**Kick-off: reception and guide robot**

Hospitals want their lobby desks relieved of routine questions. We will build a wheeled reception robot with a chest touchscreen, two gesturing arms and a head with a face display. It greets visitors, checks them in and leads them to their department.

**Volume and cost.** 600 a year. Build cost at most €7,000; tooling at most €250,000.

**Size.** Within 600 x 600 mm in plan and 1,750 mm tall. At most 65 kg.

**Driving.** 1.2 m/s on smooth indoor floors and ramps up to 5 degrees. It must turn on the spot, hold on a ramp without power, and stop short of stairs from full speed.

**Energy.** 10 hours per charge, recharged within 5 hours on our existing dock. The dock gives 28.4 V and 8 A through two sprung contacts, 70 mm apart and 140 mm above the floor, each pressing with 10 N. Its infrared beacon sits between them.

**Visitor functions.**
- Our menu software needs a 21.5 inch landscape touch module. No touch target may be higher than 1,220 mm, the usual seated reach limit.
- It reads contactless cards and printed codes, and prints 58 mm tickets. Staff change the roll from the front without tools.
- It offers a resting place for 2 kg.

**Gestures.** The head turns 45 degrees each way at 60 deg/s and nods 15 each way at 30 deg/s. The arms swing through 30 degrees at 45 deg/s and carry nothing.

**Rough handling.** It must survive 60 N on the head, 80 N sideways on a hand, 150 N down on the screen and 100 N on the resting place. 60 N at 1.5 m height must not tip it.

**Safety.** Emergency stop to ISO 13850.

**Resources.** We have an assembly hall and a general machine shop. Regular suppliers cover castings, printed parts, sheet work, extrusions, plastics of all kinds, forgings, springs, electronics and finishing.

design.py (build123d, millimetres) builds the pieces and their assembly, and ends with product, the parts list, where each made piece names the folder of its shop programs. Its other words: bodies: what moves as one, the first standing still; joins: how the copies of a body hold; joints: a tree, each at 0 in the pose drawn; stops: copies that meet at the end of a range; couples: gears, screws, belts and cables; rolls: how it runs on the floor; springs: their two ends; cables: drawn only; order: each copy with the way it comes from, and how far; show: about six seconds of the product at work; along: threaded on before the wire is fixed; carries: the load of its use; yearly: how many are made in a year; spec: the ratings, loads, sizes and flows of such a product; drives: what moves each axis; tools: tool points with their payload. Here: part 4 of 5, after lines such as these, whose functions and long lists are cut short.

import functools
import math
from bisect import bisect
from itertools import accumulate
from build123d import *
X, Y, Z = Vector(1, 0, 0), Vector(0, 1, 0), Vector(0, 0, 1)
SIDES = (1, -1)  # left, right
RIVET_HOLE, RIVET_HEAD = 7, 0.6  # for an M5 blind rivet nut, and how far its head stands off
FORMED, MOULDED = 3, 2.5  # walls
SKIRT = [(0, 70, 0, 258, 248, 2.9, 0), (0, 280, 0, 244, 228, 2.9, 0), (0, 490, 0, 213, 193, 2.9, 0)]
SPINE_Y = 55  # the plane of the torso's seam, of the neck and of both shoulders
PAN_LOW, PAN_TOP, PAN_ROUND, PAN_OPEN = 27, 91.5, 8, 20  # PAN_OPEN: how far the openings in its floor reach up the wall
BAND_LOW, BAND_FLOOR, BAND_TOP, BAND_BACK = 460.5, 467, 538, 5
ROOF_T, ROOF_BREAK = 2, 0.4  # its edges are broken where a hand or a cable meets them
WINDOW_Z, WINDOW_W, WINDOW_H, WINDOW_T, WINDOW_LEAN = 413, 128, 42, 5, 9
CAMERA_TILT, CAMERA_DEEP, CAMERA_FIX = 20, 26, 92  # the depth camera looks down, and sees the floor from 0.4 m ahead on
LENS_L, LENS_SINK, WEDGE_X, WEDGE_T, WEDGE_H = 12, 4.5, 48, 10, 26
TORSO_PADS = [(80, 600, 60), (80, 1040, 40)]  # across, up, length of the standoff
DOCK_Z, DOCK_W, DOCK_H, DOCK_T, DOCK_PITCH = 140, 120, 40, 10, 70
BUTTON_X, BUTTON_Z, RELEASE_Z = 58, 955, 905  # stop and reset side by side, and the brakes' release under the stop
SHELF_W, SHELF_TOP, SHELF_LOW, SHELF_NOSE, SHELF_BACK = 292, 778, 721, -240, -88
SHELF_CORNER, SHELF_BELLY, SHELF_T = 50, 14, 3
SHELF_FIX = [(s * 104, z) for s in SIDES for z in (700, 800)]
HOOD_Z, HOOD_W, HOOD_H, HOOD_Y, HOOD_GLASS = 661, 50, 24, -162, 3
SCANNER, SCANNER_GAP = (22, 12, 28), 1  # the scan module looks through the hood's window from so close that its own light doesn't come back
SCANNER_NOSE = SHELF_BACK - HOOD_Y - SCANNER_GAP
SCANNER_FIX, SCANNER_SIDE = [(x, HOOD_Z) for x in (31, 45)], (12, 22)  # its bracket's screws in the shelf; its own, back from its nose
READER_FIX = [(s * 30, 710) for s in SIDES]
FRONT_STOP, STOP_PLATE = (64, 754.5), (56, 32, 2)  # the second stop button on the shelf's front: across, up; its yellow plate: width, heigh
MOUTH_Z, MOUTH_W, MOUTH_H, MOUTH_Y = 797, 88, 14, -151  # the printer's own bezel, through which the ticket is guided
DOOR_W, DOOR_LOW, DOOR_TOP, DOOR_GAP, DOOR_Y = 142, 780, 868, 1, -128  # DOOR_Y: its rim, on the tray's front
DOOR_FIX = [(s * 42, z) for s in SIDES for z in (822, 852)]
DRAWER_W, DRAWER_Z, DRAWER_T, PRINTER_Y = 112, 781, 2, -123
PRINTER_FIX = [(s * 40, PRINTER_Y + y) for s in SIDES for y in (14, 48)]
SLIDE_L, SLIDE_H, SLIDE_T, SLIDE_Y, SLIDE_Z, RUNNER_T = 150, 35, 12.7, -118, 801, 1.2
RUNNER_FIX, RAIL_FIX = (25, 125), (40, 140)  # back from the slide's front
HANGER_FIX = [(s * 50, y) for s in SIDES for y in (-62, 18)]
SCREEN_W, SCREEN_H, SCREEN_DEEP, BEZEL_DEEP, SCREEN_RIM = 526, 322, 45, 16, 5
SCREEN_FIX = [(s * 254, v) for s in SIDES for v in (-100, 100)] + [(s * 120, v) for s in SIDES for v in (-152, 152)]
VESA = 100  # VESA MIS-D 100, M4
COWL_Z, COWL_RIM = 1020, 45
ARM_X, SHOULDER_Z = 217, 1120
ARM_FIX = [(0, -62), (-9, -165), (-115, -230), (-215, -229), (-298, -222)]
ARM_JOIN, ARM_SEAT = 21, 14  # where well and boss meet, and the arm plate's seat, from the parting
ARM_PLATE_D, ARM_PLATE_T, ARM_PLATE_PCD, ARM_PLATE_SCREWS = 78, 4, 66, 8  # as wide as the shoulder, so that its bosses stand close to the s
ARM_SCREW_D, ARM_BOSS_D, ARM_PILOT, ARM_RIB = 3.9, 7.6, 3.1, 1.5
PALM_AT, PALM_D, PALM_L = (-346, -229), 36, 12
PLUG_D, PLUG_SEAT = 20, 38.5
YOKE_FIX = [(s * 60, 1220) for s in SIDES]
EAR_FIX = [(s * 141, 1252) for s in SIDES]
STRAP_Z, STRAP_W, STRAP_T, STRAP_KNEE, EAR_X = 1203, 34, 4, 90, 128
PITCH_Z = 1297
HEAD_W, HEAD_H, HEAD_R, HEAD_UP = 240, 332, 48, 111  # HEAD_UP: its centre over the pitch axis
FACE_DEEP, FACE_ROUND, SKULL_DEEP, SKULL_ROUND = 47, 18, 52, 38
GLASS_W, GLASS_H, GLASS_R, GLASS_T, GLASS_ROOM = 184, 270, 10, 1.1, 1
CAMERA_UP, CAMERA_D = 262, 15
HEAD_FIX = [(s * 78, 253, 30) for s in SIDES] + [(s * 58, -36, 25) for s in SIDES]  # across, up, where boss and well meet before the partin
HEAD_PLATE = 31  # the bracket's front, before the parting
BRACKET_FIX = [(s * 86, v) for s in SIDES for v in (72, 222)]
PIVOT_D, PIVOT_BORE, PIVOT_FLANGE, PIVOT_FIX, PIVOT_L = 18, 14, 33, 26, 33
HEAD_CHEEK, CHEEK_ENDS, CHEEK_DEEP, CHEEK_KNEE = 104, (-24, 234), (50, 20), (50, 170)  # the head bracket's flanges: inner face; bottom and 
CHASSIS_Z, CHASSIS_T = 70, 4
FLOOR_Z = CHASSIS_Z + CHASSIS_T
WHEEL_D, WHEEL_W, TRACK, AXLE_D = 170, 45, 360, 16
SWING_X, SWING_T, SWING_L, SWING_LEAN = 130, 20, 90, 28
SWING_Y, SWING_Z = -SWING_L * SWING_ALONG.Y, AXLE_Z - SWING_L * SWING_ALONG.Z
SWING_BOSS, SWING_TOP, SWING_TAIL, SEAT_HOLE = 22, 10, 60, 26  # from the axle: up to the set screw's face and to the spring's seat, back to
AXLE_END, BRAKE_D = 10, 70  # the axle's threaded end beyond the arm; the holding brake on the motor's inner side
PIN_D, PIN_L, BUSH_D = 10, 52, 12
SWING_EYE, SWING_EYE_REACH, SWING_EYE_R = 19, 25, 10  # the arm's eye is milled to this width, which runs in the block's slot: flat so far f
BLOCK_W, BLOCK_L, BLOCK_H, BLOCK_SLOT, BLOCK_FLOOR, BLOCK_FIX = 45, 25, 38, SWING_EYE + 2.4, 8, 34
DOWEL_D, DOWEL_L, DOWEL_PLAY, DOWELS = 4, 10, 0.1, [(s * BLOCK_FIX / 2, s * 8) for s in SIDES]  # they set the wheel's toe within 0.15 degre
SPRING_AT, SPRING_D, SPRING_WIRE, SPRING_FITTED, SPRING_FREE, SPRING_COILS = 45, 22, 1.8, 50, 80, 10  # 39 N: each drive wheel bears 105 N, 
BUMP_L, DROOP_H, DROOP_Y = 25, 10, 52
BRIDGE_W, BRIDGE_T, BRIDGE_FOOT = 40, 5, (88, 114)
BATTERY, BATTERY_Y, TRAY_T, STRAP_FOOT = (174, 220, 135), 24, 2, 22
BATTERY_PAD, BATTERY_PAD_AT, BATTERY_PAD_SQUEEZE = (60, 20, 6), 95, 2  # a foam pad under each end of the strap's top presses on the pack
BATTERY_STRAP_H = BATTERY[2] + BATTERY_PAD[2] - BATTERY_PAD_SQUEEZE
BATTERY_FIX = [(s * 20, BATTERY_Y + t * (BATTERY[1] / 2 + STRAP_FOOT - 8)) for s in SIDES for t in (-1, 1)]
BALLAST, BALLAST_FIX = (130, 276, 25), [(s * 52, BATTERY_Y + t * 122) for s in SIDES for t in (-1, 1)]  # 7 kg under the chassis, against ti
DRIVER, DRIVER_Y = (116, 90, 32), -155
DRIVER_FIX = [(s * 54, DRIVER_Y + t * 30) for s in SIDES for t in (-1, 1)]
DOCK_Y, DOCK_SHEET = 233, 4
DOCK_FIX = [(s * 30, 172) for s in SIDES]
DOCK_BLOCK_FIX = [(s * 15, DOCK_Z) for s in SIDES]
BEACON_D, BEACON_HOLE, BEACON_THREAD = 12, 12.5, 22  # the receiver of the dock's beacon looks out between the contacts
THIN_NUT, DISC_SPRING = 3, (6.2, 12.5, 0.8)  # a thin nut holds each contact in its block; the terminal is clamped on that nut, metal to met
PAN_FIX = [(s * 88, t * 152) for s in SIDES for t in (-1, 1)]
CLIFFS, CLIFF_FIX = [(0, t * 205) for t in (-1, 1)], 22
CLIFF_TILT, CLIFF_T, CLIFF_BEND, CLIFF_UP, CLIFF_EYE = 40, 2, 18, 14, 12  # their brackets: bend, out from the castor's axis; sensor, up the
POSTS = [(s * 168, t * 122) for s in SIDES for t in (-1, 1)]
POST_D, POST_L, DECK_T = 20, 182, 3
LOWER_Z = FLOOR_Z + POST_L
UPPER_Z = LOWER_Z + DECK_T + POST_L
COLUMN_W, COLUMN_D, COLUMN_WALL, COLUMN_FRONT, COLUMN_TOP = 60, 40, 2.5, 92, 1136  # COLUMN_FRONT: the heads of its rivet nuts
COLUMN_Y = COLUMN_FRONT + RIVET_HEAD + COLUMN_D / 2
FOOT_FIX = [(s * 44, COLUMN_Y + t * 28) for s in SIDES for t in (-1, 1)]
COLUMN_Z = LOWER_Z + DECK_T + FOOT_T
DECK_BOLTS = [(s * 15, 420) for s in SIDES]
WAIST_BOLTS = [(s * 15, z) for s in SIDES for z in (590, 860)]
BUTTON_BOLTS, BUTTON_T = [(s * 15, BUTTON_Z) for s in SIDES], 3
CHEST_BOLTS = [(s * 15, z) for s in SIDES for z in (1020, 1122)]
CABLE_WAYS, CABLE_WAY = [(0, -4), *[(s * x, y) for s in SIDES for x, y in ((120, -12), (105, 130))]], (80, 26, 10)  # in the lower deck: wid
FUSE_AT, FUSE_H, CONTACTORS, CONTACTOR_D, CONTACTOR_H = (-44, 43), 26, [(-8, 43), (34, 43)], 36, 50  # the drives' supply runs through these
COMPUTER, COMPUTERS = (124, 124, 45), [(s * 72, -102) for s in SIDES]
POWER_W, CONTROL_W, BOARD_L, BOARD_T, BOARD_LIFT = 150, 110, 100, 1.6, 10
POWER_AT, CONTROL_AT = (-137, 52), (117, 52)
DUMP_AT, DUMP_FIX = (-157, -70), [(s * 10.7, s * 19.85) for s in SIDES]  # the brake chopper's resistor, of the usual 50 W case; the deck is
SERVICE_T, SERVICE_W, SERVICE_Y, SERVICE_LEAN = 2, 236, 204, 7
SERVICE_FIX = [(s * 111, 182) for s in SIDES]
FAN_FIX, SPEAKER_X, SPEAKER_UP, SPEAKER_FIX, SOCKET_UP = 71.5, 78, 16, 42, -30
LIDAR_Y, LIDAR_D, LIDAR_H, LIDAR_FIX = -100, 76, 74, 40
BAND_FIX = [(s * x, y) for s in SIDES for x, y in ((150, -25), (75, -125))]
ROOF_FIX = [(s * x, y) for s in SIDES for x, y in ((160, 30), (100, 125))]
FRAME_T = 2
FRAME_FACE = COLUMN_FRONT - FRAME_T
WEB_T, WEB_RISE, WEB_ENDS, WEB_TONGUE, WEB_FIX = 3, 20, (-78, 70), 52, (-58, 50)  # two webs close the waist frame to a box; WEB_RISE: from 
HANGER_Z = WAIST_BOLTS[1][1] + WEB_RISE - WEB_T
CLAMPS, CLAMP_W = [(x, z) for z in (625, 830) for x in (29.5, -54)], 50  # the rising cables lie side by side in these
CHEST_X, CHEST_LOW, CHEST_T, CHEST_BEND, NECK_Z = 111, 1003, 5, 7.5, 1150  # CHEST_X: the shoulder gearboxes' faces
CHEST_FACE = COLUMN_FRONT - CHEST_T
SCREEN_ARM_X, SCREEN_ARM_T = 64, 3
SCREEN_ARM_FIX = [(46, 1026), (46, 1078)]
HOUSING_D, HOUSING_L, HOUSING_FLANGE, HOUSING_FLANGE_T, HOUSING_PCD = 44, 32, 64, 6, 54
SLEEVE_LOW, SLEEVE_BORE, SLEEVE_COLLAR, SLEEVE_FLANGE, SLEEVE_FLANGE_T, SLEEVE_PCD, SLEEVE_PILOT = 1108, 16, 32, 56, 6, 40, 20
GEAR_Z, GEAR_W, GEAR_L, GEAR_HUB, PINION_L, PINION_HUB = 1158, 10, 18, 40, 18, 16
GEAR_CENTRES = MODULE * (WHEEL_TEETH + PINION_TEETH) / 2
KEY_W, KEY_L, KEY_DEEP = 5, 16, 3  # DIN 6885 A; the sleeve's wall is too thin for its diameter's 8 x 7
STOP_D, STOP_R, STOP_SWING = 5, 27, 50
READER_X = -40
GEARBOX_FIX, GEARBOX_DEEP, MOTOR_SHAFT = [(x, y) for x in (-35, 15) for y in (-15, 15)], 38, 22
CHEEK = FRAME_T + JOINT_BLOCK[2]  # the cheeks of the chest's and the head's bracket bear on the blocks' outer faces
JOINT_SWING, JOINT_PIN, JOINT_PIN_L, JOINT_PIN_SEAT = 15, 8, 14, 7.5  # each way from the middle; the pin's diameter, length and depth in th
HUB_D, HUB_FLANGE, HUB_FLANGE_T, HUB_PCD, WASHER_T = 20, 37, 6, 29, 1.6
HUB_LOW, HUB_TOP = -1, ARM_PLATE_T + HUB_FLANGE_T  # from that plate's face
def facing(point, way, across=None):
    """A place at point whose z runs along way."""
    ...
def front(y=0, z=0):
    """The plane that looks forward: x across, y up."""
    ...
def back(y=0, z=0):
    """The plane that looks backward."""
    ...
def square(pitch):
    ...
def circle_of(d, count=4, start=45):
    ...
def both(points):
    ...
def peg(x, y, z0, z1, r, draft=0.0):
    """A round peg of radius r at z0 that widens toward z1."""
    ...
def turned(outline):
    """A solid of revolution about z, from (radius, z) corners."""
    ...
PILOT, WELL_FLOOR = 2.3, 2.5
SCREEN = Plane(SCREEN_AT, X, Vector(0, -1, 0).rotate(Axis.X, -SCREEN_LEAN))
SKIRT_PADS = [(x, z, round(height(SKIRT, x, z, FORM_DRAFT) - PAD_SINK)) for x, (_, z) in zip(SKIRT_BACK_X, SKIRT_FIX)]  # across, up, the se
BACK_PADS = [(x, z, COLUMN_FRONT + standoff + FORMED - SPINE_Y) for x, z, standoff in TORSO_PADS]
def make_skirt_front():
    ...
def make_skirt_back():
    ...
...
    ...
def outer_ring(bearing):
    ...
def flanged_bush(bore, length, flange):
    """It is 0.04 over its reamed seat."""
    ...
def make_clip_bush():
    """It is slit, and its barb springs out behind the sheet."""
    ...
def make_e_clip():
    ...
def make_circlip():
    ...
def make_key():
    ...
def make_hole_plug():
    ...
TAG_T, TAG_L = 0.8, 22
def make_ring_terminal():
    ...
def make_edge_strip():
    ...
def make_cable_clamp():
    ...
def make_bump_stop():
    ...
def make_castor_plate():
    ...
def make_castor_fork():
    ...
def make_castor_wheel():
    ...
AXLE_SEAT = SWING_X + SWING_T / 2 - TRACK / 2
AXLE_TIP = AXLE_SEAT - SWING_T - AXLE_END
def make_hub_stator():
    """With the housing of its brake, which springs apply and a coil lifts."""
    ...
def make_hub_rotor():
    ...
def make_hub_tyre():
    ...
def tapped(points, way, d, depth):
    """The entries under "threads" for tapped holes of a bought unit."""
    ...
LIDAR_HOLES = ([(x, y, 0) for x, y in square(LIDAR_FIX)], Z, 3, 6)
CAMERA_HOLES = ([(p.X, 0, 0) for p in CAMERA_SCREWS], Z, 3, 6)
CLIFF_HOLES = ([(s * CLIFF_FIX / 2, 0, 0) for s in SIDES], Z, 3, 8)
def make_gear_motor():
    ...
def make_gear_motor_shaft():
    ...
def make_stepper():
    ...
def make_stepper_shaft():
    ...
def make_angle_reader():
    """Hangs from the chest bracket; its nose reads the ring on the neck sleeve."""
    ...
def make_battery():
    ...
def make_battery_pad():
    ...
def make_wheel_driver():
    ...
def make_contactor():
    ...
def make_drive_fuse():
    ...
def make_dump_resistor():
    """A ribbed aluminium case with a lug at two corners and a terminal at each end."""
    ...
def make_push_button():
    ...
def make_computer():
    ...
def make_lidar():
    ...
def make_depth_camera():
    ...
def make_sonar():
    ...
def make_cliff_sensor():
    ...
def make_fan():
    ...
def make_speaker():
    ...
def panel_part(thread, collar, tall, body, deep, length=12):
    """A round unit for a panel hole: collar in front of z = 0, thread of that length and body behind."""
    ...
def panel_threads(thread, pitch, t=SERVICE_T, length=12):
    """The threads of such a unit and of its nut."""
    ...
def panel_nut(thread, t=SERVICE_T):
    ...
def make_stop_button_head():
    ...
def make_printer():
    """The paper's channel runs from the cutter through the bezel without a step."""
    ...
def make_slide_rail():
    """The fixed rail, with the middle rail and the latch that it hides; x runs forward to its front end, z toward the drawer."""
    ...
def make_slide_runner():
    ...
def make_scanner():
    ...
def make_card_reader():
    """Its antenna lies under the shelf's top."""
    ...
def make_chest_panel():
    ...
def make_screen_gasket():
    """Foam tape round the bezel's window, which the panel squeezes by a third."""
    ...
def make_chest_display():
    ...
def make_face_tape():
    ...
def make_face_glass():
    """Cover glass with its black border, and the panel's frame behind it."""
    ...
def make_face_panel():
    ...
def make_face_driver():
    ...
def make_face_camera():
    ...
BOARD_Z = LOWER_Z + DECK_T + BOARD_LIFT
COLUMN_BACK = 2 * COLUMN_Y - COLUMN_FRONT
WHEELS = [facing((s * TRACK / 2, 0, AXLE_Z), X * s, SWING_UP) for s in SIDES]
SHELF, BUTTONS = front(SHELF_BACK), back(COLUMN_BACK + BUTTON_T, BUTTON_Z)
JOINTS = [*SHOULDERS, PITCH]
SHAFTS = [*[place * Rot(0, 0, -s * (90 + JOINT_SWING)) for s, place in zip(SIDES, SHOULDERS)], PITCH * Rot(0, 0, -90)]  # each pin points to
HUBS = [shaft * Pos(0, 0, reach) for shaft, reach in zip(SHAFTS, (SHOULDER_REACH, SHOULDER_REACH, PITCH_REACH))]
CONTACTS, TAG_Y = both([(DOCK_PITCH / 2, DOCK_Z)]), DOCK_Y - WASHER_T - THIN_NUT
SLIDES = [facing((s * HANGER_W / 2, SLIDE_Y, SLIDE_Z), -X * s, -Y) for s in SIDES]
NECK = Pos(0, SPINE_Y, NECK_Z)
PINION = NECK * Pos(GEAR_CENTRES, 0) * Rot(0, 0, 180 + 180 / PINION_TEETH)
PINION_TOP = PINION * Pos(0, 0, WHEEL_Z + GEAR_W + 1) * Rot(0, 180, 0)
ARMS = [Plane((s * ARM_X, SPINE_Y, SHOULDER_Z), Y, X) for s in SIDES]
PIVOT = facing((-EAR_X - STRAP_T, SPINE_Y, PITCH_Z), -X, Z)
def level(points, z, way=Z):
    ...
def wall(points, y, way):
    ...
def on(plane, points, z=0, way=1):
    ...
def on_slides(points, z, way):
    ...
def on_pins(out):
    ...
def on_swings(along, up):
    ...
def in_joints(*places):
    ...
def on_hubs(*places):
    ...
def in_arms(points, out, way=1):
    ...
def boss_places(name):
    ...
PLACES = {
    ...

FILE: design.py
    "Swing bush": on_pins(SWING_EYE / 2),
    "Pivot pin": level(both([(SWING_X, SWING_Y)]), SWING_Z, X),
    "Pin clip": on_pins(BLOCK_W / 2 + 0.12),
    "Hub stator": WHEELS,
    "Hub rotor": WHEELS,
    "Hub tyre": WHEELS,
    "Axle screw": on_swings(0, AXLE_FLAT + 16),
    "Axle nut": [wheel * facing((0, 0, AXLE_SEAT - SWING_T), -Z) for wheel in WHEELS],
    "Spring seat": on_swings(SPRING_AT, SWING_TOP),
    "Wheel spring": on_swings(SPRING_AT, SWING_TOP),
    "Spring bracket": level(both([(SWING_X, 0)]), FLOOR_Z),
    "Bump stop": on_swings(SPRING_AT, SPRING_TOP),
    "Bracket screw": level(BRIDGE_SCREWS, FLOOR_Z + BRIDGE_T),
    "Bracket nut": level(BRIDGE_SCREWS, CHASSIS_Z, -Z),
    "Ballast": [Pos(0, BATTERY_Y, CHASSIS_Z)],
    "Ballast screw": level(BALLAST_FIX, FLOOR_Z),
    "Battery tray": [Pos(0, BATTERY_Y, FLOOR_Z)],
    "Battery": [Pos(0, BATTERY_Y, FLOOR_Z + TRAY_T)],
    "Battery strap": [Pos(0, BATTERY_Y, FLOOR_Z + TRAY_T)],
    "Battery pad": [Pos(0, BATTERY_Y + s * BATTERY_PAD_AT, FLOOR_Z + TRAY_T + BATTERY_STRAP_H) for s in SIDES],
    "Strap screw": level(BATTERY_FIX, FLOOR_Z + 2 * TRAY_T),
    "Wheel driver": [Pos(0, DRIVER_Y, FLOOR_Z)],
    "Driver screw": level(DRIVER_FIX, FLOOR_Z + 3),
    "Dock bracket": [Pos(0, 0, FLOOR_Z)],
    "Dock screw": level(DOCK_FIX, FLOOR_Z + DOCK_SHEET),
    "Contact block": [back(DOCK_Y, DOCK_Z).location],
    "Contact block screw": wall(DOCK_BLOCK_FIX, DOCK_Y + DOCK_T, Y),
    "Dock contact": wall(CONTACTS, DOCK_Y + DOCK_T, Y),
    "Contact washer": wall(CONTACTS, DOCK_Y, -Y),
    "Contact thin nut": wall(CONTACTS, DOCK_Y - WASHER_T, -Y),
    "Ring terminal": [facing((x, TAG_Y, z), -Y, Z) for x, z in CONTACTS],
    "Contact disc spring": wall(CONTACTS, TAG_Y - TAG_T, -Y),
    "Contact nut": wall(CONTACTS, TAG_Y - TAG_T - DISC_SPRING[2], -Y),
    "Beacon receiver": [back(DOCK_Y + DOCK_T, DOCK_Z).location],
    "Beacon nut": [back(DOCK_Y + DOCK_T, DOCK_Z).location],
    "Pan standoff": level(PAN_FIX, CHASSIS_Z, -Z),
    "Base pan": [Location()],
    "Pan screw": level(PAN_FIX, PAN_LOW, -Z),
    "Sonar": sonar_places(),
    "Cliff sensor": level(CLIFFS, PAN_LOW + FORMED) + [corner * CLIFF_SEAT for corner in CORNERS],
    "Cliff screw": level([hole[:2] for hole in PAN_HOLES[len(PAN_FIX):]], PAN_LOW, -Z)
    + [place for corner in CORNERS for place in on(Plane(corner * CLIFF_SEAT), both([(CLIFF_FIX / 2, 0)]), -CLIFF_T, -1)],
    # Decks and column
    "Post": level(POSTS, FLOOR_Z) + level(POSTS, LOWER_Z + DECK_T),
    "Post screw": level(POSTS, CHASSIS_Z, -Z) + level(POSTS, UPPER_Z + DECK_T),
    "Post stud": level(POSTS, LOWER_Z + DECK_T / 2 + 15),
    "Lower deck": [Pos(0, 0, LOWER_Z)],
    "Lower clinch nut": level(COMPUTER_SCREWS + SERVICE_FIX + CONTACTOR_SCREWS, LOWER_Z, -Z) + wall(both(SKIRT_PADS[:1]), SKIRT_PADS[0][2] - FORMED - DECK_T, -Y),
    "Edge strip": level(CABLE_WAYS, LOWER_Z),
    "Column foot": [Pos(0, COLUMN_Y, LOWER_Z + DECK_T)],
    "Column": [Pos(0, COLUMN_Y, COLUMN_Z)],
    "Rivet nut": wall(DECK_BOLTS + WAIST_BOLTS + CHEST_BOLTS, COLUMN_FRONT + RIVET_HEAD, -Y) + wall(BUTTON_BOLTS, COLUMN_BACK - RIVET_HEAD, Y),
    "Foot bolt": level(FOOT_FIX, COLUMN_Z),
    "Foot nut": level(FOOT_FIX, LOWER_Z, -Z),
    "Navigation computer": level(COMPUTERS[:1], LOWER_Z + DECK_T),
    "Screen computer": level(COMPUTERS[1:], LOWER_Z + DECK_T),
    "Computer screw": level(COMPUTER_SCREWS, LOWER_Z + DECK_T + 3),

    "Board standoff": level(BOARD_SCREWS, LOWER_Z + DECK_T),
    "Power board": [Pos(*POWER_AT, BOARD_Z)],
    "Controller board": [Pos(*CONTROL_AT, BOARD_Z)],
    "Board screw": level(BOARD_SCREWS, BOARD_Z + BOARD_T),
    "Drive fuse": level([FUSE_AT], LOWER_Z + DECK_T),
    "Contactor": level(CONTACTORS, LOWER_Z + DECK_T),
    "Contactor screw": level(CONTACTOR_SCREWS, LOWER_Z + DECK_T + 3),
    "Dump resistor": level([DUMP_AT], LOWER_Z + DECK_T),
    "Resistor screw": level(DUMP_SCREWS, LOWER_Z + DECK_T + 2.5),
    "Service panel": [Pos(0, 0, LOWER_Z + DECK_T)],
    "Service screw": level(SERVICE_FIX, LOWER_Z + DECK_T + SERVICE_T),
    "Fan": on(SERVICE, [(0, 0)], -SERVICE_T, -1),
    "Fan screw": on(SERVICE, square(FAN_FIX)),
    "Fan nut": on(SERVICE, square(FAN_FIX), -SERVICE_T - 25, -1),
    "Speaker": on(SERVICE, both([(SPEAKER_X, SPEAKER_UP)]), -SERVICE_T, -1),
    "Speaker screw": on(SERVICE, SPEAKER_SCREWS),
    "Speaker nut": on(SERVICE, SPEAKER_SCREWS, -SERVICE_T - 2, -1),
    "Charge socket": on(SERVICE, [(SPEAKER_X, SOCKET_UP)]),
    "Socket nut": on(SERVICE, [(SPEAKER_X, SOCKET_UP)]),
    "Main switch": on(SERVICE, [(-SPEAKER_X, SOCKET_UP)]),
    "Switch nut": on(SERVICE, [(-SPEAKER_X, SOCKET_UP)]),
    "Upper deck": [Pos(0, 0, UPPER_Z)],
    "Deck clinch nut": level(BAND_FIX, UPPER_Z, -Z) + wall(both(SKIRT_PADS[1:]), SKIRT_PADS[1][2] - FORMED - DECK_T, -Y),
    "Lidar": [Pos(0, LIDAR_Y, UPPER_Z + DECK_T)],
    "Lidar screw": level([(x, LIDAR_Y + y) for x, y in square(LIDAR_FIX)], UPPER_Z, -Z),
    "Depth camera": [CAMERA_SEAT.location],
    "Camera screw": [facing(p, -CAMERA_LOOK) for p in CAMERA_SCREWS],
    "Window wedge": [CAMERA_SEAT.location * facing((s * WEDGE_X - WEDGE_T / 2, 0, CAMERA_DEEP), X) for s in SIDES],
    "Sensor window": [WINDOW.offset(-WINDOW_T).location],
    "Column screw": wall(DECK_BOLTS, COLUMN_FRONT - DECK_T, -Y) + wall(WAIST_BOLTS, FRAME_FACE - WEB_T, -Y) + wall(CHEST_BOLTS, CHEST_FACE, -Y) + wall(BUTTON_BOLTS, COLUMN_BACK + BUTTON_T, Y),
    "Band": [Location()],
    "Band screw": level(BAND_FIX, UPPER_Z + DECK_T + WELL_FLOOR),
    "Band roof": [Pos(0, 0, BAND_TOP)],
    "Roof screw": level(ROOF_FIX, BAND_TOP + ROOF_T),
    # Waist
    "Waist frame": [Pos(0, COLUMN_FRONT)],
    "Waist clinch nut": wall(SHELF_FIX, SHELF_BACK + FRAME_T, Y) + wall(both(TORSO_PADS[:1]), FRAME_FACE, -Y),
    "Waist standoff": wall(both(TORSO_PADS[:1]), COLUMN_FRONT, Y),
    "Waist web": [Pos(0, 0, WAIST_BOLTS[0][1] - WEB_RISE), Pos(0, 0, HANGER_Z + WEB_T) * Rot(0, 180, 0)],
    "Web clinch nut": [facing((x - math.copysign(WEB_T, x), y, z), -X * x / abs(x)) for x, y, z in WEB_SCREWS],
    "Web screw": [facing((x + math.copysign(FRAME_T, x), y, z), X * x / abs(x)) for x, y, z in WEB_SCREWS],
    "Cable clamp": wall(CLAMPS, FRAME_FACE, -Y),
    "Shelf": [SHELF.location],
    "Shelf screw": on(SHELF, SHELF_FIX, SHELF_T),
    "Scanner bracket": [SHELF.location],
    "Scanner": on(SHELF, [(0, HOOD_Z)], SCANNER_NOSE),
    "Scanner screw": [SHELF.location * facing((SCANNER[0] / 2 + FRAME_T, HOOD_Z, SCANNER_NOSE - z), X) for z in SCANNER_SIDE],
    "Card reader": on(SHELF, [(0, SHELF_TOP)]),
    "Module screw": on(SHELF, SCANNER_FIX + READER_FIX, SHELF_T),
    "Scanner window": on(SHELF, [(0, HOOD_Z)], SHELF_BACK - HOOD_Y),
    "Drawer hanger": [Location()],
    "Hanger clinch nut": level(HANGER_FIX, HANGER_Z - FRAME_T, -Z),
    "Hanger screw": level(HANGER_FIX, HANGER_Z + WEB_T),
    "Slide rail": SLIDES,
    "Slide runner": SLIDES,
    "Rail screw": on_slides(RAIL_FIX, -FRAME_T, -1),
    "Runner screw": on_slides(RUNNER_FIX, SLIDE_T - RUNNER_T, -1),
    "Printer tray": [Location()],
    "Tray clinch nut": on_slides(RUNNER_FIX, SLIDE_T + DRAWER_T, 1),
    "Paper door": [front(DOOR_Y).location],
    "Door screw": wall(DOOR_FIX, DOOR_Y + DRAWER_T, Y),
    "Printer": [front(PRINTER_Y, MOUTH_Z).location],
    "Printer screw": level(PRINTER_FIX, DRAWER_Z, -Z),
    "Button plate": [BUTTONS.offset(-BUTTON_T).location],
    "Stop plate": on(SHELF, [FRONT_STOP], SHELF_BACK - SHELF_NOSE),
    "Stop button": on(BUTTONS, [(-BUTTON_X, 0)]) + on(SHELF, [FRONT_STOP], SHELF_BACK - SHELF_NOSE + STOP_PLATE[2]),
    "Stop button head": on(BUTTONS, [(-BUTTON_X, 0)]) + on(SHELF, [FRONT_STOP], SHELF_BACK - SHELF_NOSE + STOP_PLATE[2]),
    "Stop button nut": on(BUTTONS, [(-BUTTON_X, 0)]) + on(SHELF, [FRONT_STOP], SHELF_BACK - SHELF_NOSE),
    "Reset button": on(BUTTONS, [(BUTTON_X, 0)]),
    "Reset button nut": on(BUTTONS, [(BUTTON_X, 0)]),
    "Release button": on(BUTTONS, [(-BUTTON_X, RELEASE_Z - BUTTON_Z)]),
    "Release button nut": on(BUTTONS, [(-BUTTON_X, RELEASE_Z - BUTTON_Z)]),
    # Chest, and the geared joints: left shoulder, right shoulder, pitch
    "Chest bracket": [Pos(0, COLUMN_FRONT)],
    "Chest clinch nut": wall(both(TORSO_PADS[1:]), CHEST_FACE, -Y),
    "Chest standoff": wall(both(TORSO_PADS[1:]), COLUMN_FRONT, Y),
    "Gear motor": JOINTS,
    "Gear motor shaft": SHAFTS,
    "Motor plate": JOINTS,
    "Joint block": [joint * Pos(0, 0, FRAME_T) for joint in JOINTS],
    "Shoulder screw": [place * Pos(x, y, CHEEK + CHEST_T) for place in SHOULDERS for x, y in GEARBOX_FIX],
    "Pitch screw": [PITCH * Pos(x, y, CHEEK + FRAME_T) for x, y in GEARBOX_FIX],
    "Joint shaft": SHAFTS[:2],
    "Pitch shaft": SHAFTS[2:],
    "Joint inner ring": in_joints(*[Pos(0, 0, z) for z in JOINT_BEARINGS]),
    "Joint outer ring": in_joints(*[Pos(0, 0, z) for z in JOINT_BEARINGS]),
    "Shaft set screw": in_joints(facing((-13, 0, COLLAR_Z), -X)),
    "Joint pin": in_joints(facing((JOINT_PIN_END, 0, COLLAR_Z), -X)),
    "Joint hub": HUBS,
    "Hub screw": on_hubs(*[Pos(x, y, HUB_TOP) for x, y in circle_of(HUB_PCD)]),
    "Shaft washer": on_hubs(Pos(0, 0, HUB_TOP)),
    "Shaft screw": on_hubs(Pos(0, 0, HUB_TOP + WASHER_T)),
    # Neck
    "Yaw motor": [NECK * Pos(GEAR_CENTRES, 0, -CHEST_T)],
    "Yaw motor shaft": [PINION * Pos(0, 0, -CHEST_T)],
    "Yaw motor screw": level(STEPPER_SCREWS, NECK_Z),
    "Yaw pinion": [PINION_TOP],
    "Pinion set screw": [PINION_TOP * facing((0, PINION_HUB / 2, PINION_SCREW_Z), Y)],
    "Angle reader": [NECK * Pos(READER_X, 0, -CHEST_T)],
    "Reader screw": level(READER_SCREWS, NECK_Z),
    "Neck housing": [NECK],
    "Housing screw": level(HOUSING_SCREWS, NECK_Z - CHEST_T, -Z),
    "Stop pin": [NECK * Pos(-STOP_R, 0)],
    "Neck inner ring": [NECK * Pos(0, 0, z) for z in NECK_BEARINGS],
    "Neck outer ring": [NECK * Pos(0, 0, z) for z in NECK_BEARINGS],
    "Neck spacer": [NECK * Pos(0, 0, z) for z in (CLIP_Z + CLIP_T, HOUSING_FLANGE_T)],
    "Neck circlip": [NECK * Pos(0, 0, CLIP_Z)],
    "Magnet ring": [Pos(0, SPINE_Y, SLEEVE_LOW)],
    "Neck sleeve": [NECK],
    "Wheel key": [NECK * Plane((BEARING_6805[0] / 2 - KEY_DEEP, 0, KEY_Z), Z, X).location],
    "Yaw wheel": [NECK * Pos(0, 0, WHEEL_Z)],
    # Shells
    "Skirt front": [front().location],
    "Skirt back": [back().location],
    "Torso front": [front(SPINE_Y).location],
    "Torso back": [back(SPINE_Y).location],
    "Hem boss": boss_places("Hem boss"),
    "Skirt boss": boss_places("Skirt boss"),
    "Waist boss": boss_places("Waist boss"),
    "Chest boss": boss_places("Chest boss"),
    "Boss insert": [p * Rot(180, 0, 0) for name in BOSSES for p in boss_places(name)],
    "Boss screw": [p * facing((0, 0, -DECK_T if ribs is SKIRT else -FRAME_T), -Z) for name, (ribs, *_) in BOSSES.items() for p in boss_places(name)],
    "Skirt screw": [facing((x, seat, z), Y) for x, z, seat in both(SKIRT_PADS)],
    "Torso screw": [facing((x, SPINE_Y + seat, z), Y) for x, z, seat in both(BACK_PADS)],
    "Light guide": [front().location, back().location],
    "LED strip": [front().location, back().location],
    "Hem strip": [front().location, back().location],
    "Skirt strip": [front().location, back().location],
    "Torso strip": [front(SPINE_Y).location, back(SPINE_Y).location],
    "Shoulder strip": [front(SPINE_Y).location, back(SPINE_Y).location],
    # Chest screen
    "Screen bezel": [SCREEN.location],
    "Screen gasket": [SCREEN.offset(-MOULDED).location],
    "Chest panel": [SCREEN.location],
    "Chest display": [SCREEN.location],
    "Screen back": [SCREEN.location],
    "Bezel screw": on(SCREEN, SCREEN_FIX, -BEZEL_DEEP - WELL_FLOOR, -1),
    "Chest cowl": [Pos(0, 0, COWL_Z) * Rot(0, 0, 180)],
    "Left screen arm": [Location()],
    "Right screen arm": [Location()],
    "Screen clinch nut": wall(both(SCREEN_ARM_FIX), CHEST_FACE - SCREEN_ARM_T, -Y),
    "VESA screw": on(SCREEN, square(VESA), VESA_FACE - SCREEN_ARM_T, -1),
    "Screen arm screw": wall(both(SCREEN_ARM_FIX), COLUMN_FRONT, Y),
    # Arms
    "Left arm inner": [ARMS[0].location],
    "Left arm outer": [ARMS[0].location],
    "Right arm inner": [ARMS[1].location],
    "Right arm outer": [ARMS[1].location],
    "Arm plate": [facing((s * (ARM_X - ARM_SEAT + ARM_PLATE_T / 2) - ARM_PLATE_T / 2, SPINE_Y, SHOULDER_Z), X) for s in SIDES],
    "Arm plate screw": in_arms(ARM_PLATE_FIX, ARM_PLATE_T - ARM_SEAT),
    "Arm screw": in_arms(ARM_FIX, ARM_JOIN - WELL_FLOOR, -1),
    "Palm cup": [arm.location * facing((*PALM_AT, 0), -X) for arm in ARMS],
    "Shoulder plug": in_arms([(0, 0)], PLUG_SEAT),
    # Yoke and head
    "Yoke bracket": [Pos(0, SPINE_Y, STRAP_Z)],
    "Yoke bracket screw": level([(x, SPINE_Y + y) for x, y in circle_of(SLEEVE_PCD)], STRAP_Z + STRAP_T),
    "Pitch pivot": [PIVOT],
    "Pivot screw": [PIVOT * Pos(s * PIVOT_FIX / 2, 0, 3) for s in SIDES],
    "Yoke front": [front(SPINE_Y).location],
    "Yoke back": [back(SPINE_Y).location],
    "Yoke screw": on(back(SPINE_Y), YOKE_FIX, STRAP_T - TAB_FACE + WELL_FLOOR) + on(back(SPINE_Y), EAR_FIX, WELL_FLOOR - 8),
    "Head bracket": [HEAD.location],
    "Pitch bush": [facing((-HEAD_CHEEK - FRAME_T, SPINE_Y, PITCH_Z), -X)],
    "Face driver": on(HEAD, [(0, FACE_DRIVER_UP)], HEAD_PLATE - FRAME_T),
    "Face driver screw": on(HEAD, FACE_DRIVER_FIX, HEAD_PLATE),
    "Face camera": on(HEAD, [(0, CAMERA_UP)], HEAD_PLATE),
    "Face camera screw": on(HEAD, FACE_CAMERA_FIX, HEAD_PLATE - FRAME_T, -1),
    "Head front": [HEAD.location],
    "Face tape": on(HEAD, [(0, HEAD_UP)], FACE_DEEP - GLASS_T),
    "Face glass": on(HEAD, [(0, HEAD_UP)], FACE_DEEP - GLASS_T),
    "Face panel": on(HEAD, [(0, HEAD_UP)], FACE_DEEP - GLASS_T),
    "Head bracket screw": on(HEAD, BRACKET_FIX, HEAD_PLATE - FRAME_T, -1),
    "Head back": [back(SPINE_Y, PITCH_Z).location],
    "Head screw": [HEAD.location * facing((x, y, z - WELL_FLOOR), -Z) for x, y, z in HEAD_FIX],
}


def placed(name, shape):
    return [place * shape for place in PLACES[name]]


if __name__ == "__main__":
    assembly = Compound(children=[
        *placed("Chassis plate", make_chassis_plate()),  # Chassis plate
        *placed("Castor plate", make_castor_plate()),  # Castor plate
        *placed("Castor fork", make_castor_fork()),  # Castor fork
        *placed("Castor wheel", make_castor_wheel()),  # Castor wheel
        *placed("Castor screw", button_screw(6, 20)),  # Castor screw
        *placed("Castor nut", lock_nut(6)),  # Castor nut
        *placed("Cliff bracket", make_cliff_bracket()),  # Cliff bracket
        *placed("Skid", make_skid()),  # Skid
        *placed("Skid screw", button_screw(6, 20)),  # Skid screw
        *placed("Pivot block", make_pivot_block()),  # Pivot block
        *placed("Block screw", cap_screw(6, 16)),  # Block screw
        *placed("Block dowel", dowel(DOWEL_D, DOWEL_L)),  # Block dowel
        *placed("Droop stop", peg(0, 0, -DROOP_H, 0, 7)),  # Droop stop
        *placed("Swing arm", make_swing_arm()),  # Swing arm
        *placed("Swing bush", flanged_bush(PIN_D, 10, 18)),  # Swing bush
        *placed("Pivot pin", make_pivot_pin()),  # Pivot pin
        *placed("Pin clip", make_e_clip()),  # Pin clip
        *placed("Hub stator", make_hub_stator()),  # Hub stator
        *placed("Hub rotor", make_hub_rotor()),  # Hub rotor
        *placed("Hub tyre", make_hub_tyre()),  # Hub tyre
        *placed("Axle screw", set_screw(8, 16)),  # Axle screw
        *placed("Axle nut", hexagon(24, 0, 8) - peg(0, 0, 0, 8, AXLE_D / 2)),  # Axle nut
        *placed("Spring seat", cap_screw(10, 16)),  # Spring seat
        *placed("Wheel spring", make_wheel_spring()),  # Wheel spring
        *placed("Spring bracket", make_spring_bracket()),  # Spring bracket
        *placed("Bump stop", make_bump_stop()),  # Bump stop
        *placed("Bracket screw", cap_screw(6, 20)),  # Bracket screw
        *placed("Bracket nut", lock_nut(6)),  # Bracket nut
        *placed("Ballast", make_ballast()),  # Ballast
        *placed("Ballast screw", cap_screw(6, 16)),  # Ballast screw
        *placed("Battery tray", make_battery_tray()),  # Battery tray
        *placed("Battery", make_battery()),  # Battery
        *placed("Battery strap", make_battery_strap()),  # Battery strap
        *placed("Battery pad", make_battery_pad()),  # Battery pad
        *placed("Strap screw", button_screw(4, 8)),  # Strap screw
        *placed("Wheel driver", make_wheel_driver()),  # Wheel driver
        *placed("Driver screw", button_screw(4, 8)),  # Driver screw
        *placed("Dock bracket", make_dock_bracket()),  # Dock bracket
        *placed("Dock screw", button_screw(4, 8)),  # Dock screw
        *placed("Contact block", make_contact_block()),  # Contact block
        *placed("Contact block screw", button_screw(4, 16)),  # Contact block screw
        *placed("Dock contact", make_dock_contact()),  # Dock contact
        *placed("Contact washer", ring(6.4, 12, 0, WASHER_T)),  # Contact washer
        *placed("Contact thin nut", hexagon(10, 0, THIN_NUT) - peg(0, 0, 0, THIN_NUT, 3)),  # Contact thin nut
        *placed("Ring terminal", make_ring_terminal()),  # Ring terminal
        *placed("Contact disc spring", ring(*DISC_SPRING[:2], 0, DISC_SPRING[2])),  # Contact disc spring
        *placed("Contact nut", lock_nut(6)),  # Contact nut
        *placed("Beacon receiver", panel_part(BEACON_D, 15, 2, 10, 26, BEACON_THREAD)),  # Beacon receiver
        *placed("Beacon nut", panel_nut(BEACON_D, DOCK_T + DOCK_SHEET)),  # Beacon nut
        *placed("Pan standoff", standoff(4, 40)),  # Pan standoff
        *placed("Base pan", make_base_pan()),  # Base pan
        *placed("Pan screw", button_screw(4, 10)),  # Pan screw
        *placed("Sonar", make_sonar()),  # Sonar
        *placed("Cliff sensor", make_cliff_sensor()),  # Cliff sensor
        *placed("Cliff screw", button_screw(3, 8)),  # Cliff screw
        *placed("Post", make_post()),  # Post
        *placed("Post screw", cap_screw(6, 16)),  # Post screw
        *placed("Post stud", turned([*shank(6, 30), (0, 0)])),  # Post stud
        *placed("Lower deck", make_lower_deck()),  # Lower deck
        *placed("Lower clinch nut", make_clinch_nut()),  # Lower clinch nut
        *placed("Edge strip", make_edge_strip()),  # Edge strip
        *placed("Column foot", make_column_foot()),  # Column foot
        *placed("Column", make_column()),  # Column
        *placed("Rivet nut", make_rivet_nut()),  # Rivet nut
        *placed("Foot bolt", cap_screw(6, 16)),  # Foot bolt
        *placed("Foot nut", lock_nut(6)),  # Foot nut
        *placed("Navigation computer", make_computer()),  # Navigation computer
        *placed("Screen computer", make_computer()),  # Screen computer
        *placed("Computer screw", button_screw(4, 8)),  # Computer screw
        *placed("Board standoff", standoff(3, 10)),  # Board standoff
        *placed("Power board", make_power_board()),  # Power board
        *placed("Controller board", make_controller_board()),  # Controller board
        *placed("Board screw", button_screw(3, 6)),  # Board screw
        *placed("Drive fuse", make_drive_fuse()),  # Drive fuse
        *placed("Contactor", make_contactor()),  # Contactor
        *placed("Contactor screw", button_screw(4, 8)),  # Contactor screw
        *placed("Dump resistor", make_dump_resistor()),  # Dump resistor
        *placed("Resistor screw", button_screw(3, 6)),  # Resistor screw
        *placed("Service panel", make_service_panel()),  # Service panel
        *placed("Service screw", button_screw(4, 8)),  # Service screw
        *placed("Fan", make_fan()),  # Fan
        *placed("Fan screw", button_screw(4, 35)),  # Fan screw
        *placed("Fan nut", lock_nut(4)),  # Fan nut
        *placed("Speaker", make_speaker()),  # Speaker
        *placed("Speaker screw", button_screw(3, 10)),  # Speaker screw
        *placed("Speaker nut", lock_nut(3)),  # Speaker nut
        *placed("Charge socket", panel_part(16, 19, 4, 12, 20) - peg(0, 0, -6, 4, 6.5)),  # Charge socket
        *placed("Socket nut", panel_nut(16)),  # Socket nut
        *placed("Main switch", panel_part(19, 22, 3, 17, 32) + peg(0, 0, 3, 5, 7)),  # Main switch
        *placed("Switch nut", panel_nut(19)),  # Switch nut
        *placed("Upper deck", make_upper_deck()),  # Upper deck
        *placed("Deck clinch nut", make_clinch_nut()),  # Deck clinch nut
        *placed("Lidar", make_lidar()),  # Lidar
        *placed("Lidar screw", button_screw(3, 8)),  # Lidar screw
        *placed("Depth camera", make_depth_camera()),  # Depth camera
        *placed("Camera screw", button_screw(3, 8)),  # Camera screw
        *placed("Window wedge", make_window_wedge()),  # Window wedge
        *placed("Sensor window", make_sensor_window()),  # Sensor window
        *placed("Column screw", button_screw(5, 16)),  # Column screw
        *placed("Band", make_band()),  # Band
        *placed("Band screw", button_screw(4, 8)),  # Band screw
        *placed("Band roof", make_band_roof()),  # Band roof
        *placed("Roof screw", tapping_screw(9.5)),  # Roof screw
        *placed("Waist frame", make_waist_frame()),  # Waist frame
        *placed("Waist clinch nut", make_clinch_nut()),  # Waist clinch nut
        *placed("Waist standoff", standoff(4, 60)),  # Waist standoff
        *placed("Waist web", make_waist_web()),  # Waist web
        *placed("Web clinch nut", make_clinch_nut()),  # Web clinch nut
        *placed("Web screw", button_screw(4, 8)),  # Web screw
        *placed("Cable clamp", make_cable_clamp()),  # Cable clamp
        *placed("Shelf", make_shelf()),  # Shelf
        *placed("Shelf screw", button_screw(4, 8)),  # Shelf screw
        *placed("Scanner bracket", make_scanner_bracket()),  # Scanner bracket
        *placed("Scanner", make_scanner()),  # Scanner
        *placed("Scanner screw", button_screw(3, 6)),  # Scanner screw
        *placed("Card reader", make_card_reader()),  # Card reader
        *placed("Module screw", button_screw(3, 8)),  # Module screw
        *placed("Scanner window", make_scanner_window()),  # Scanner window
        *placed("Drawer hanger", make_drawer_hanger()),  # Drawer hanger
        *placed("Hanger clinch nut", make_clinch_nut()),  # Hanger clinch nut
        *placed("Hanger screw", button_screw(4, 8)),  # Hanger screw
        *placed("Slide rail", make_slide_rail()),  # Slide rail
        *placed("Slide runner", make_slide_runner()),  # Slide runner
        *placed("Rail screw", button_screw(4, 6)),  # Rail screw
        *placed("Runner screw", button_screw(4, 6)),  # Runner screw
        *placed("Printer tray", make_printer_tray()),  # Printer tray
        *placed("Tray clinch nut", make_clinch_nut()),  # Tray clinch nut
        *placed("Paper door", make_paper_door()),  # Paper door
        *placed("Door screw", tapping_screw(9.5)),  # Door screw
        *placed("Printer", make_printer()),  # Printer
        *placed("Printer screw", button_screw(3, 6)),  # Printer screw
        *placed("Button plate", make_button_plate()),  # Button plate
        *placed("Stop plate", make_stop_plate()),  # Stop plate
        *placed("Stop button", panel_part(22, 29.5, 11, 21.8, 47)),  # Stop button
        *placed("Stop button head", make_stop_button_head()),  # Stop button head
        *placed("Stop button nut", panel_nut(22, BUTTON_T)),  # Stop button nut
        *placed("Reset button", make_push_button()),  # Reset button
        *placed("Reset button nut", panel_nut(22, BUTTON_T)),  # Reset button nut
        *placed("Release button", make_push_button()),  # Release button
        *placed("Release button nut", panel_nut(22, BUTTON_T)),  # Release button nut
        *placed("Chest bracket", make_chest_bracket()),  # Chest bracket
        *placed("Chest clinch nut", make_clinch_nut()),  # Chest clinch nut
        *placed("Chest standoff", standoff(4, 40)),  # Chest standoff
        *placed("Gear motor", make_gear_motor()),  # Gear motor
        *placed("Gear motor shaft", make_gear_motor_shaft()),  # Gear motor shaft
        *placed("Motor plate", make_motor_plate()),  # Motor plate
        *placed("Joint block", make_joint_block()),  # Joint block
        *placed("Shoulder screw", cap_screw(4, 50)),  # Shoulder screw
        *placed("Pitch screw", cap_screw(4, 50)),  # Pitch screw
        *placed("Joint shaft", make_joint_shaft()),  # Joint shaft
        *placed("Pitch shaft", make_pitch_shaft()),  # Pitch shaft
        *placed("Joint inner ring", inner_ring(BEARING_6002)),  # Joint inner ring
        *placed("Joint outer ring", outer_ring(BEARING_6002)),  # Joint outer ring
        *placed("Shaft set screw", set_screw(5, 10)),  # Shaft set screw
        *placed("Joint pin", dowel(JOINT_PIN, JOINT_PIN_L)),  # Joint pin
        *placed("Joint hub", make_joint_hub()),  # Joint hub
        *placed("Hub screw", button_screw(4, 10)),  # Hub screw
        *placed("Shaft washer", ring(6.4, 18, 0, WASHER_T)),  # Shaft washer
        *placed("Shaft screw", button_screw(6, 16)),  # Shaft screw
        *placed("Yaw motor", make_stepper()),  # Yaw motor
        *placed("Yaw motor shaft", make_stepper_shaft()),  # Yaw motor shaft
        *placed("Yaw motor screw", button_screw(3, 8)),  # Yaw motor screw
        *placed("Yaw pinion", make_yaw_pinion()),  # Yaw pinion
        *placed("Pinion set screw", set_screw(3, 6)),  # Pinion set screw
        *placed("Angle reader", make_angle_reader()),  # Angle reader
        *placed("Reader screw", button_screw(3, 10)),  # Reader screw
        *placed("Neck housing", make_neck_housing()),  # Neck housing
        *placed("Housing screw", cap_screw(4, 10)),  # Housing screw
        *placed("Stop pin", dowel(STOP_D, 14)),  # Stop pin
        *placed("Neck inner ring", inner_ring(BEARING_6805)),  # Neck inner ring
        *placed("Neck outer ring", outer_ring(BEARING_6805)),  # Neck outer ring
        *placed("Neck spacer", make_neck_spacer()),  # Neck spacer
        *placed("Neck circlip", make_circlip()),  # Neck circlip
        *placed("Magnet ring", ring(25.06, 33, 0, 5)),  # Magnet ring
        *placed("Neck sleeve", make_neck_sleeve()),  # Neck sleeve
        *placed("Wheel key", make_key()),  # Wheel key
        *placed("Yaw wheel", make_yaw_wheel()),  # Yaw wheel
        *placed("Skirt front", make_skirt_front()),  # Skirt front
        *placed("Skirt back", make_skirt_back()),  # Skirt back
        *placed("Torso front", make_torso_front()),  # Torso front
        *placed("Torso back", make_torso_back()),  # Torso back
        *placed("Hem boss", make_hem_boss()),  # Hem boss
        *placed("Skirt boss", make_skirt_boss()),  # Skirt boss
        *placed("Waist boss", make_waist_boss()),  # Waist boss
        *placed("Chest boss", make_chest_boss()),  # Chest boss
        *placed("Boss insert", ring(4, 5, -8, 0)),  # Boss insert
        *placed("Boss screw", button_screw(4, 10)),  # Boss screw
        *placed("Skirt screw", button_screw(4, 10)),  # Skirt screw
        *placed("Torso screw", button_screw(4, 10)),  # Torso screw
        *placed("Light guide", make_light_guide()),  # Light guide

        *placed("LED strip", make_led_strip()),  # LED strip
        *placed("Hem strip", seam_strip(*SEAM_STRIPS["Hem strip"])),  # Hem strip
        *placed("Skirt strip", seam_strip(*SEAM_STRIPS["Skirt strip"])),  # Skirt strip
        *placed("Torso strip", seam_strip(*SEAM_STRIPS["Torso strip"])),  # Torso strip
        *placed("Shoulder strip", seam_strip(*SEAM_STRIPS["Shoulder strip"])),  # Shoulder strip
        *placed("Screen bezel", make_screen_bezel()),  # Screen bezel
        *placed("Screen gasket", make_screen_gasket()),  # Screen gasket
        *placed("Chest panel", make_chest_panel()),  # Chest panel
        *placed("Chest display", make_chest_display()),  # Chest display
        *placed("Screen back", make_screen_back()),  # Screen back
        *placed("Bezel screw", tapping_screw(9.5)),  # Bezel screw
        *placed("Chest cowl", make_chest_cowl()),  # Chest cowl
        *placed("Left screen arm", make_left_screen_arm()),  # Left screen arm
        *placed("Right screen arm", make_right_screen_arm()),  # Right screen arm
        *placed("Screen clinch nut", make_clinch_nut()),  # Screen clinch nut
        *placed("VESA screw", button_screw(4, 12)),  # VESA screw
        *placed("Screen arm screw", cap_screw(4, 12)),  # Screen arm screw
        *placed("Left arm inner", make_left_arm_inner()),  # Left arm inner
        *placed("Left arm outer", make_left_arm_outer()),  # Left arm outer
        *placed("Right arm inner", make_right_arm_inner()),  # Right arm inner
        *placed("Right arm outer", make_right_arm_outer()),  # Right arm outer
        *placed("Arm plate", make_arm_plate()),  # Arm plate
        *placed("Arm plate screw", tapping_screw(16, ARM_SCREW_D)),  # Arm plate screw
        *placed("Arm screw", tapping_screw(9.5)),  # Arm screw
        *placed("Palm cup", make_palm_cup()),  # Palm cup
        *placed("Shoulder plug", make_hole_plug()),  # Shoulder plug
        *placed("Yoke bracket", make_yoke_bracket()),  # Yoke bracket
        *placed("Yoke bracket screw", button_screw(4, 10)),  # Yoke bracket screw
        *placed("Pitch pivot", make_pitch_pivot()),  # Pitch pivot
        *placed("Pivot screw", button_screw(3, 6)),  # Pivot screw
        *placed("Yoke front", make_yoke_front()),  # Yoke front
        *placed("Yoke back", make_yoke_back()),  # Yoke back
        *placed("Yoke screw", tapping_screw(13)),  # Yoke screw
        *placed("Head bracket", make_head_bracket()),  # Head bracket
        *placed("Pitch bush", make_clip_bush()),  # Pitch bush
        *placed("Face driver", make_face_driver()),  # Face driver
        *placed("Face driver screw", button_screw(3, 6)),  # Face driver screw
        *placed("Face camera", make_face_camera()),  # Face camera
        *placed("Face camera screw", button_screw(3, 6)),  # Face camera screw
        *placed("Head front", make_head_front()),  # Head front
        *placed("Face tape", make_face_tape()),  # Face tape
        *placed("Face glass", make_face_glass()),  # Face glass
        *placed("Face panel", make_face_panel()),  # Face panel
        *placed("Head bracket screw", tapping_screw(9.5)),  # Head bracket screw
        *placed("Head back", make_head_back()),  # Head back
        *placed("Head screw", tapping_screw(9.5)),  # Head screw
    ])


# ======== The product


def made(name, material, finish):
    return {"folder": name.lower().replace(" ", "_"), "material": material, "finish": finish}


def unit(name, material, finish, grams, **more):
    return {"bought": name, "material": material, "finish": finish, "grams": grams, **more}


def standoff_entry(d, length, grams):
    hole = tapped([(0, 0, length)], -Z, d, 2.3 * d)
    return unit(f"hexagon standoff M{d} x {length}, male and female", "brass", "brass", grams, threads=[*hole, {**hole[0], "male": True, "from": [0, 0, 0], "to": [0, 0, -STUD[d]]}])


CASTOR = "plate castor with a 50 x 20 rubber wheel, 70 high, holes 48 x 48, 40 kg"
HUB_MOTOR = "hub servo motor 24 V 150 W, 170 mm tyre, 4 N m, Hall sensors, 4096-count encoder and spring-applied holding brake of 3 N m, 20 to 30 V, 6 W, on a lead of its own"
GEAR_MOTOR = "bus servo 18 to 30 V, 1.5 A, RS-485, back-drivable 200:1 steel spur gears, 2.5 N m rated, 8 N m at stall, absolute sensor on its 8 mm shaft"
STEPPER = "hybrid stepper motor NEMA 17, 48 long, 1.5 A, 0.55 N m"
DISPLAY = "touch LCD module 21.5 inch, 495.6 x 292.2, 1920 x 1080, with its driver box and VESA holes on its back, 12 V 15 W"
FACE = "display 10.1 inch, 1200 x 1920, with cover glass, 3 W"
STOP = "emergency stop switch with a red mushroom head, for a 22 mm hole, 2 NC"
RESET = "industrial push button 22 mm, 1 NO"
RELEASE = "industrial push button 22 mm, black, 1 NO"
SWITCH = "latching push switch 19 mm, 36 V 10 A"
SOCKET = "keyed circular socket GX16, 2 poles, 7 A"
BEACON = "infrared receiver for a dock's beacon, 38 kHz, 5 V, in an M12 barrel"
SEAM_STRIP = "H-section joining strip for 3 mm sheet, 8 wide, cut to length"
SLIDE = "ball-bearing drawer slide 35 x 150, full extension, push to open, latches shut, 20 kg"

PIECES = {
    "Chassis plate": made("Chassis plate", "mild steel S235", "zinc steel"),
    "Castor plate": unit(CASTOR, "zinc steel", "zinc steel", 86),
    "Castor fork": unit(CASTOR, "zinc steel", "zinc steel", 93),
    "Castor wheel": unit(CASTOR, "rubber", "grey", 33),
    "Castor screw": {"bought": "ISO7380 M6x20"},
    "Castor nut": {"bought": "ISO7040 M6"},
    "Cliff bracket": made("Cliff bracket", "aluminium 5052-H32", "aluminium"),
    "Skid": made("Skid", "acetal (POM)", "black plastic"),
    "Skid screw": {"bought": "ISO7380 M6x20"},
    "Pivot block": made("Pivot block", "aluminium 6061-T6", "aluminium"),
    "Block screw": {"bought": "ISO4762 M6x16"},
    "Block dowel": {"bought": "ISO2338 4x10"},
    "Droop stop": {"bought": "FOOT 14x10"},
    "Swing arm": made("Swing arm", "mild steel S235", "zinc steel"),
    "Swing bush": unit("plastic flanged bush 10 x 12 x 10", "acetal (POM)", "dark grey plastic", 0.7),
    "Pivot pin": made("Pivot pin", "steel C45", "steel"),
    "Pin clip": {"bought": "DIN6799 8"},
    "Hub stator": unit(HUB_MOTOR, "steel", "steel", 1800, threads=[{"male": True, "d": AXLE_D, "pitch": 1.5, "from": [0, 0, AXLE_TIP], "to": [0, 0, AXLE_TIP + AXLE_END + 3]}]),
    "Hub rotor": unit(HUB_MOTOR, "aluminium", "aluminium", 1050),
    "Hub tyre": unit(HUB_MOTOR, "rubber", "black rubber", 400),
    "Axle screw": {"bought": "ISO4026 M8x16"},
    "Axle nut": {"bought": "ISO4035 M16x1.5"},
    "Spring seat": {"bought": "ISO4762 M10x16"},
    "Wheel spring": made("Wheel spring", "spring steel", "steel"),
    "Spring bracket": made("Spring bracket", "mild steel S235", "zinc steel"),
    "Bump stop": unit("rubber buffer 14 x 25 with an M4 stud", "rubber", "black rubber", 6, threads=[{"male": True, "d": 4, "pitch": 0.7, "from": [0, 0, 0], "to": [0, 0, 8]}]),
    "Bracket screw": {"bought": "ISO4762 M6x20"},
    "Bracket nut": {"bought": "ISO7040 M6"},
    "Ballast": made("Ballast", "mild steel S235", "zinc steel"),
    "Ballast screw": {"bought": "ISO4762 M6x16"},
    "Battery tray": made("Battery tray", "steel DC01", "zinc steel"),
    "Battery": unit("LiFePO4 battery pack 25.6 V 32 Ah, 60 A peak, with protection board and thermistor", "plastic", "#27508c plastic", 7300),
    "Battery strap": made("Battery strap", "steel DC01", "zinc steel"),
    "Battery pad": unit("self-adhesive EPDM foam tape 20 x 6", "foam", "black rubber", 1),
    "Strap screw": {"bought": "ISO7380 M4x8"},
    "Wheel driver": unit("dual hub servo driver 20 to 36 V, 2 x 15 A, CAN, with an isolated enable input and a contact for the brakes", "aluminium", "black paint", 420),
    "Driver screw": {"bought": "ISO7380 M4x8"},
    "Dock bracket": made("Dock bracket", "mild steel S235", "zinc steel"),
    "Dock screw": {"bought": "ISO7380 M4x8"},
    "Contact block": made("Contact block", "acetal (POM)", "black plastic"),
    "Contact block screw": {"bought": "ISO7380 M4x16"},
    "Dock contact": made("Dock contact", "brass C360", "nickel"),
    "Contact washer": {"bought": "ISO7089 M6"},
    "Contact thin nut": unit("thin hexagon nut ISO 4035 M6 in nickel-plated brass", "brass", "nickel", 1.5, threads=tapped([(0, 0, 0)], Z, 6, THIN_NUT)),
    "Ring terminal": unit("crimped ring tongue for an M6 stud and 2.5 mm2", "copper", "tin", 1.6),
    "Contact disc spring": unit("disc spring DIN 2093 A, 12.5 x 6.2 x 0.7, 660 N", "spring steel", "blackened steel", 0.5),
    "Contact nut": {"bought": "ISO7040 M6"},
    "Beacon receiver": unit(BEACON, "brass", "nickel", 14, threads=panel_threads(BEACON_D, 1, length=BEACON_THREAD)[0]),
    "Beacon nut": unit(BEACON, "brass", "nickel", 3, threads=panel_threads(BEACON_D, 1, DOCK_T + DOCK_SHEET)[1]),
    "Pan standoff": standoff_entry(4, 40, 12),
    "Base pan": made("Base pan", "ABS", "#23262c plastic"),
    "Pan screw": {"bought": "ISO7380 M4x10"},
    "Sonar": unit("ultrasonic range sensor 40 kHz, 5 V, transmitter and receiver on one board", "aluminium", "aluminium", 12),
    "Cliff sensor": unit("infrared time-of-flight cliff sensor 5 V, narrow beam, to 300 mm", "plastic", "black plastic", 6, threads=tapped(*CLIFF_HOLES)),
    "Cliff screw": {"bought": "ISO7380 M3x8"},
    "Post": made("Post", "aluminium 6061-T6", "aluminium"),
    "Post screw": {"bought": "ISO4762 M6x16"},
    "Post stud": {"bought": "ROD M6x30"},
    "Lower deck": made("Lower deck", "mild steel S235", "zinc steel"),
    "Lower clinch nut": {"bought": "CLINCH M4"},
    "Edge strip": unit("edge protection strip for 3 mm sheet, cut to length", "rubber", "black rubber", 3),
    "Column foot": made("Column foot", "mild steel S235", "dark grey paint"),
    "Column": made("Column", "mild steel S235", "dark grey paint"),
    "Rivet nut": unit("steel rivet nut M5 with a reduced head, as set in a 2.5 mm wall", "zinc steel", "zinc steel", 1.64, threads=tapped([(0, 0, -4.3)], -Z, 5, 5.5), set=True),
    "Foot bolt": {"bought": "ISO4762 M6x16"},
    "Foot nut": {"bought": "ISO7040 M6"},
    "Navigation computer": unit("fanless navigation computer 12 V 10 W with inertial unit", "aluminium", "dark grey paint", 700),
    "Screen computer": unit("fanless Android computer 12 V 6 W with audio amplifier", "aluminium", "dark grey paint", 650),
    "Computer screw": {"bought": "ISO7380 M4x8"},
    "Board standoff": standoff_entry(3, 10, 2),
    "Power board": made("Power board", "FR4", "green"),
    "Controller board": made("Controller board", "FR4", "green"),
    "Board screw": {"bought": "ISO7380 M3x6"},
    "Drive fuse": unit("bolt-down fuse 40 A 58 V in a covered holder", "pa6", "black plastic", 35),
    "Contactor": unit("sealed DC contactor 50 A 60 V, coil 24 V 2 W (18 to 32 V), with an NC mirror contact and terminal covers", "pa6", "black plastic", 120),
    "Contactor screw": {"bought": "ISO7380 M4x8"},
    "Dump resistor": unit("aluminium-housed wirewound resistor 6.8 ohm 50 W", "aluminium", "brass", 32),
    "Resistor screw": {"bought": "ISO7380 M3x6"},
    "Service panel": made("Service panel", "aluminium 5052-H32", "dark grey paint"),
    "Service screw": {"bought": "ISO7380 M4x8"},
    "Fan": unit("axial fan, 80 square, 12 V 2 W", "pbt", "black plastic", 74),
    "Fan screw": {"bought": "ISO7380 M4x35"},
    "Fan nut": {"bought": "ISO10511 M4"},
    "Speaker": unit("loudspeaker in a 52 mm square frame, 4 ohm 5 W", "zinc steel", "black paint", 106),
    "Speaker screw": {"bought": "ISO7380 M3x10"},
    "Speaker nut": {"bought": "ISO10511 M3"},
    "Charge socket": unit(SOCKET, "zinc alloy", "nickel", 12, threads=panel_threads(16, 1)[0]),
    "Socket nut": unit(SOCKET, "zinc alloy", "nickel", 3, threads=panel_threads(16, 1)[1]),
    "Main switch": unit(SWITCH, "stainless steel", "steel", 22, threads=panel_threads(19, 1)[0]),
    "Switch nut": unit(SWITCH, "brass", "nickel", 4, threads=panel_threads(19, 1)[1]),
    "Upper deck": made("Upper deck", "aluminium 5052-H32", "aluminium"),
    "Deck clinch nut": {"bought": "CLINCH M4"},
    "Lidar": unit("360 degree lidar, 25 m, 5 V 2 W", "plastic", "#17171f plastic", 230, threads=tapped(*LIDAR_HOLES)),
    "Lidar screw": {"bought": "ISO7380 M3x8"},
    "Depth camera": unit("structured-light depth camera, USB 5 V 2 W", "aluminium", "grey", 180, threads=tapped(*CAMERA_HOLES)),
    "Camera screw": {"bought": "ISO7380 M3x8"},
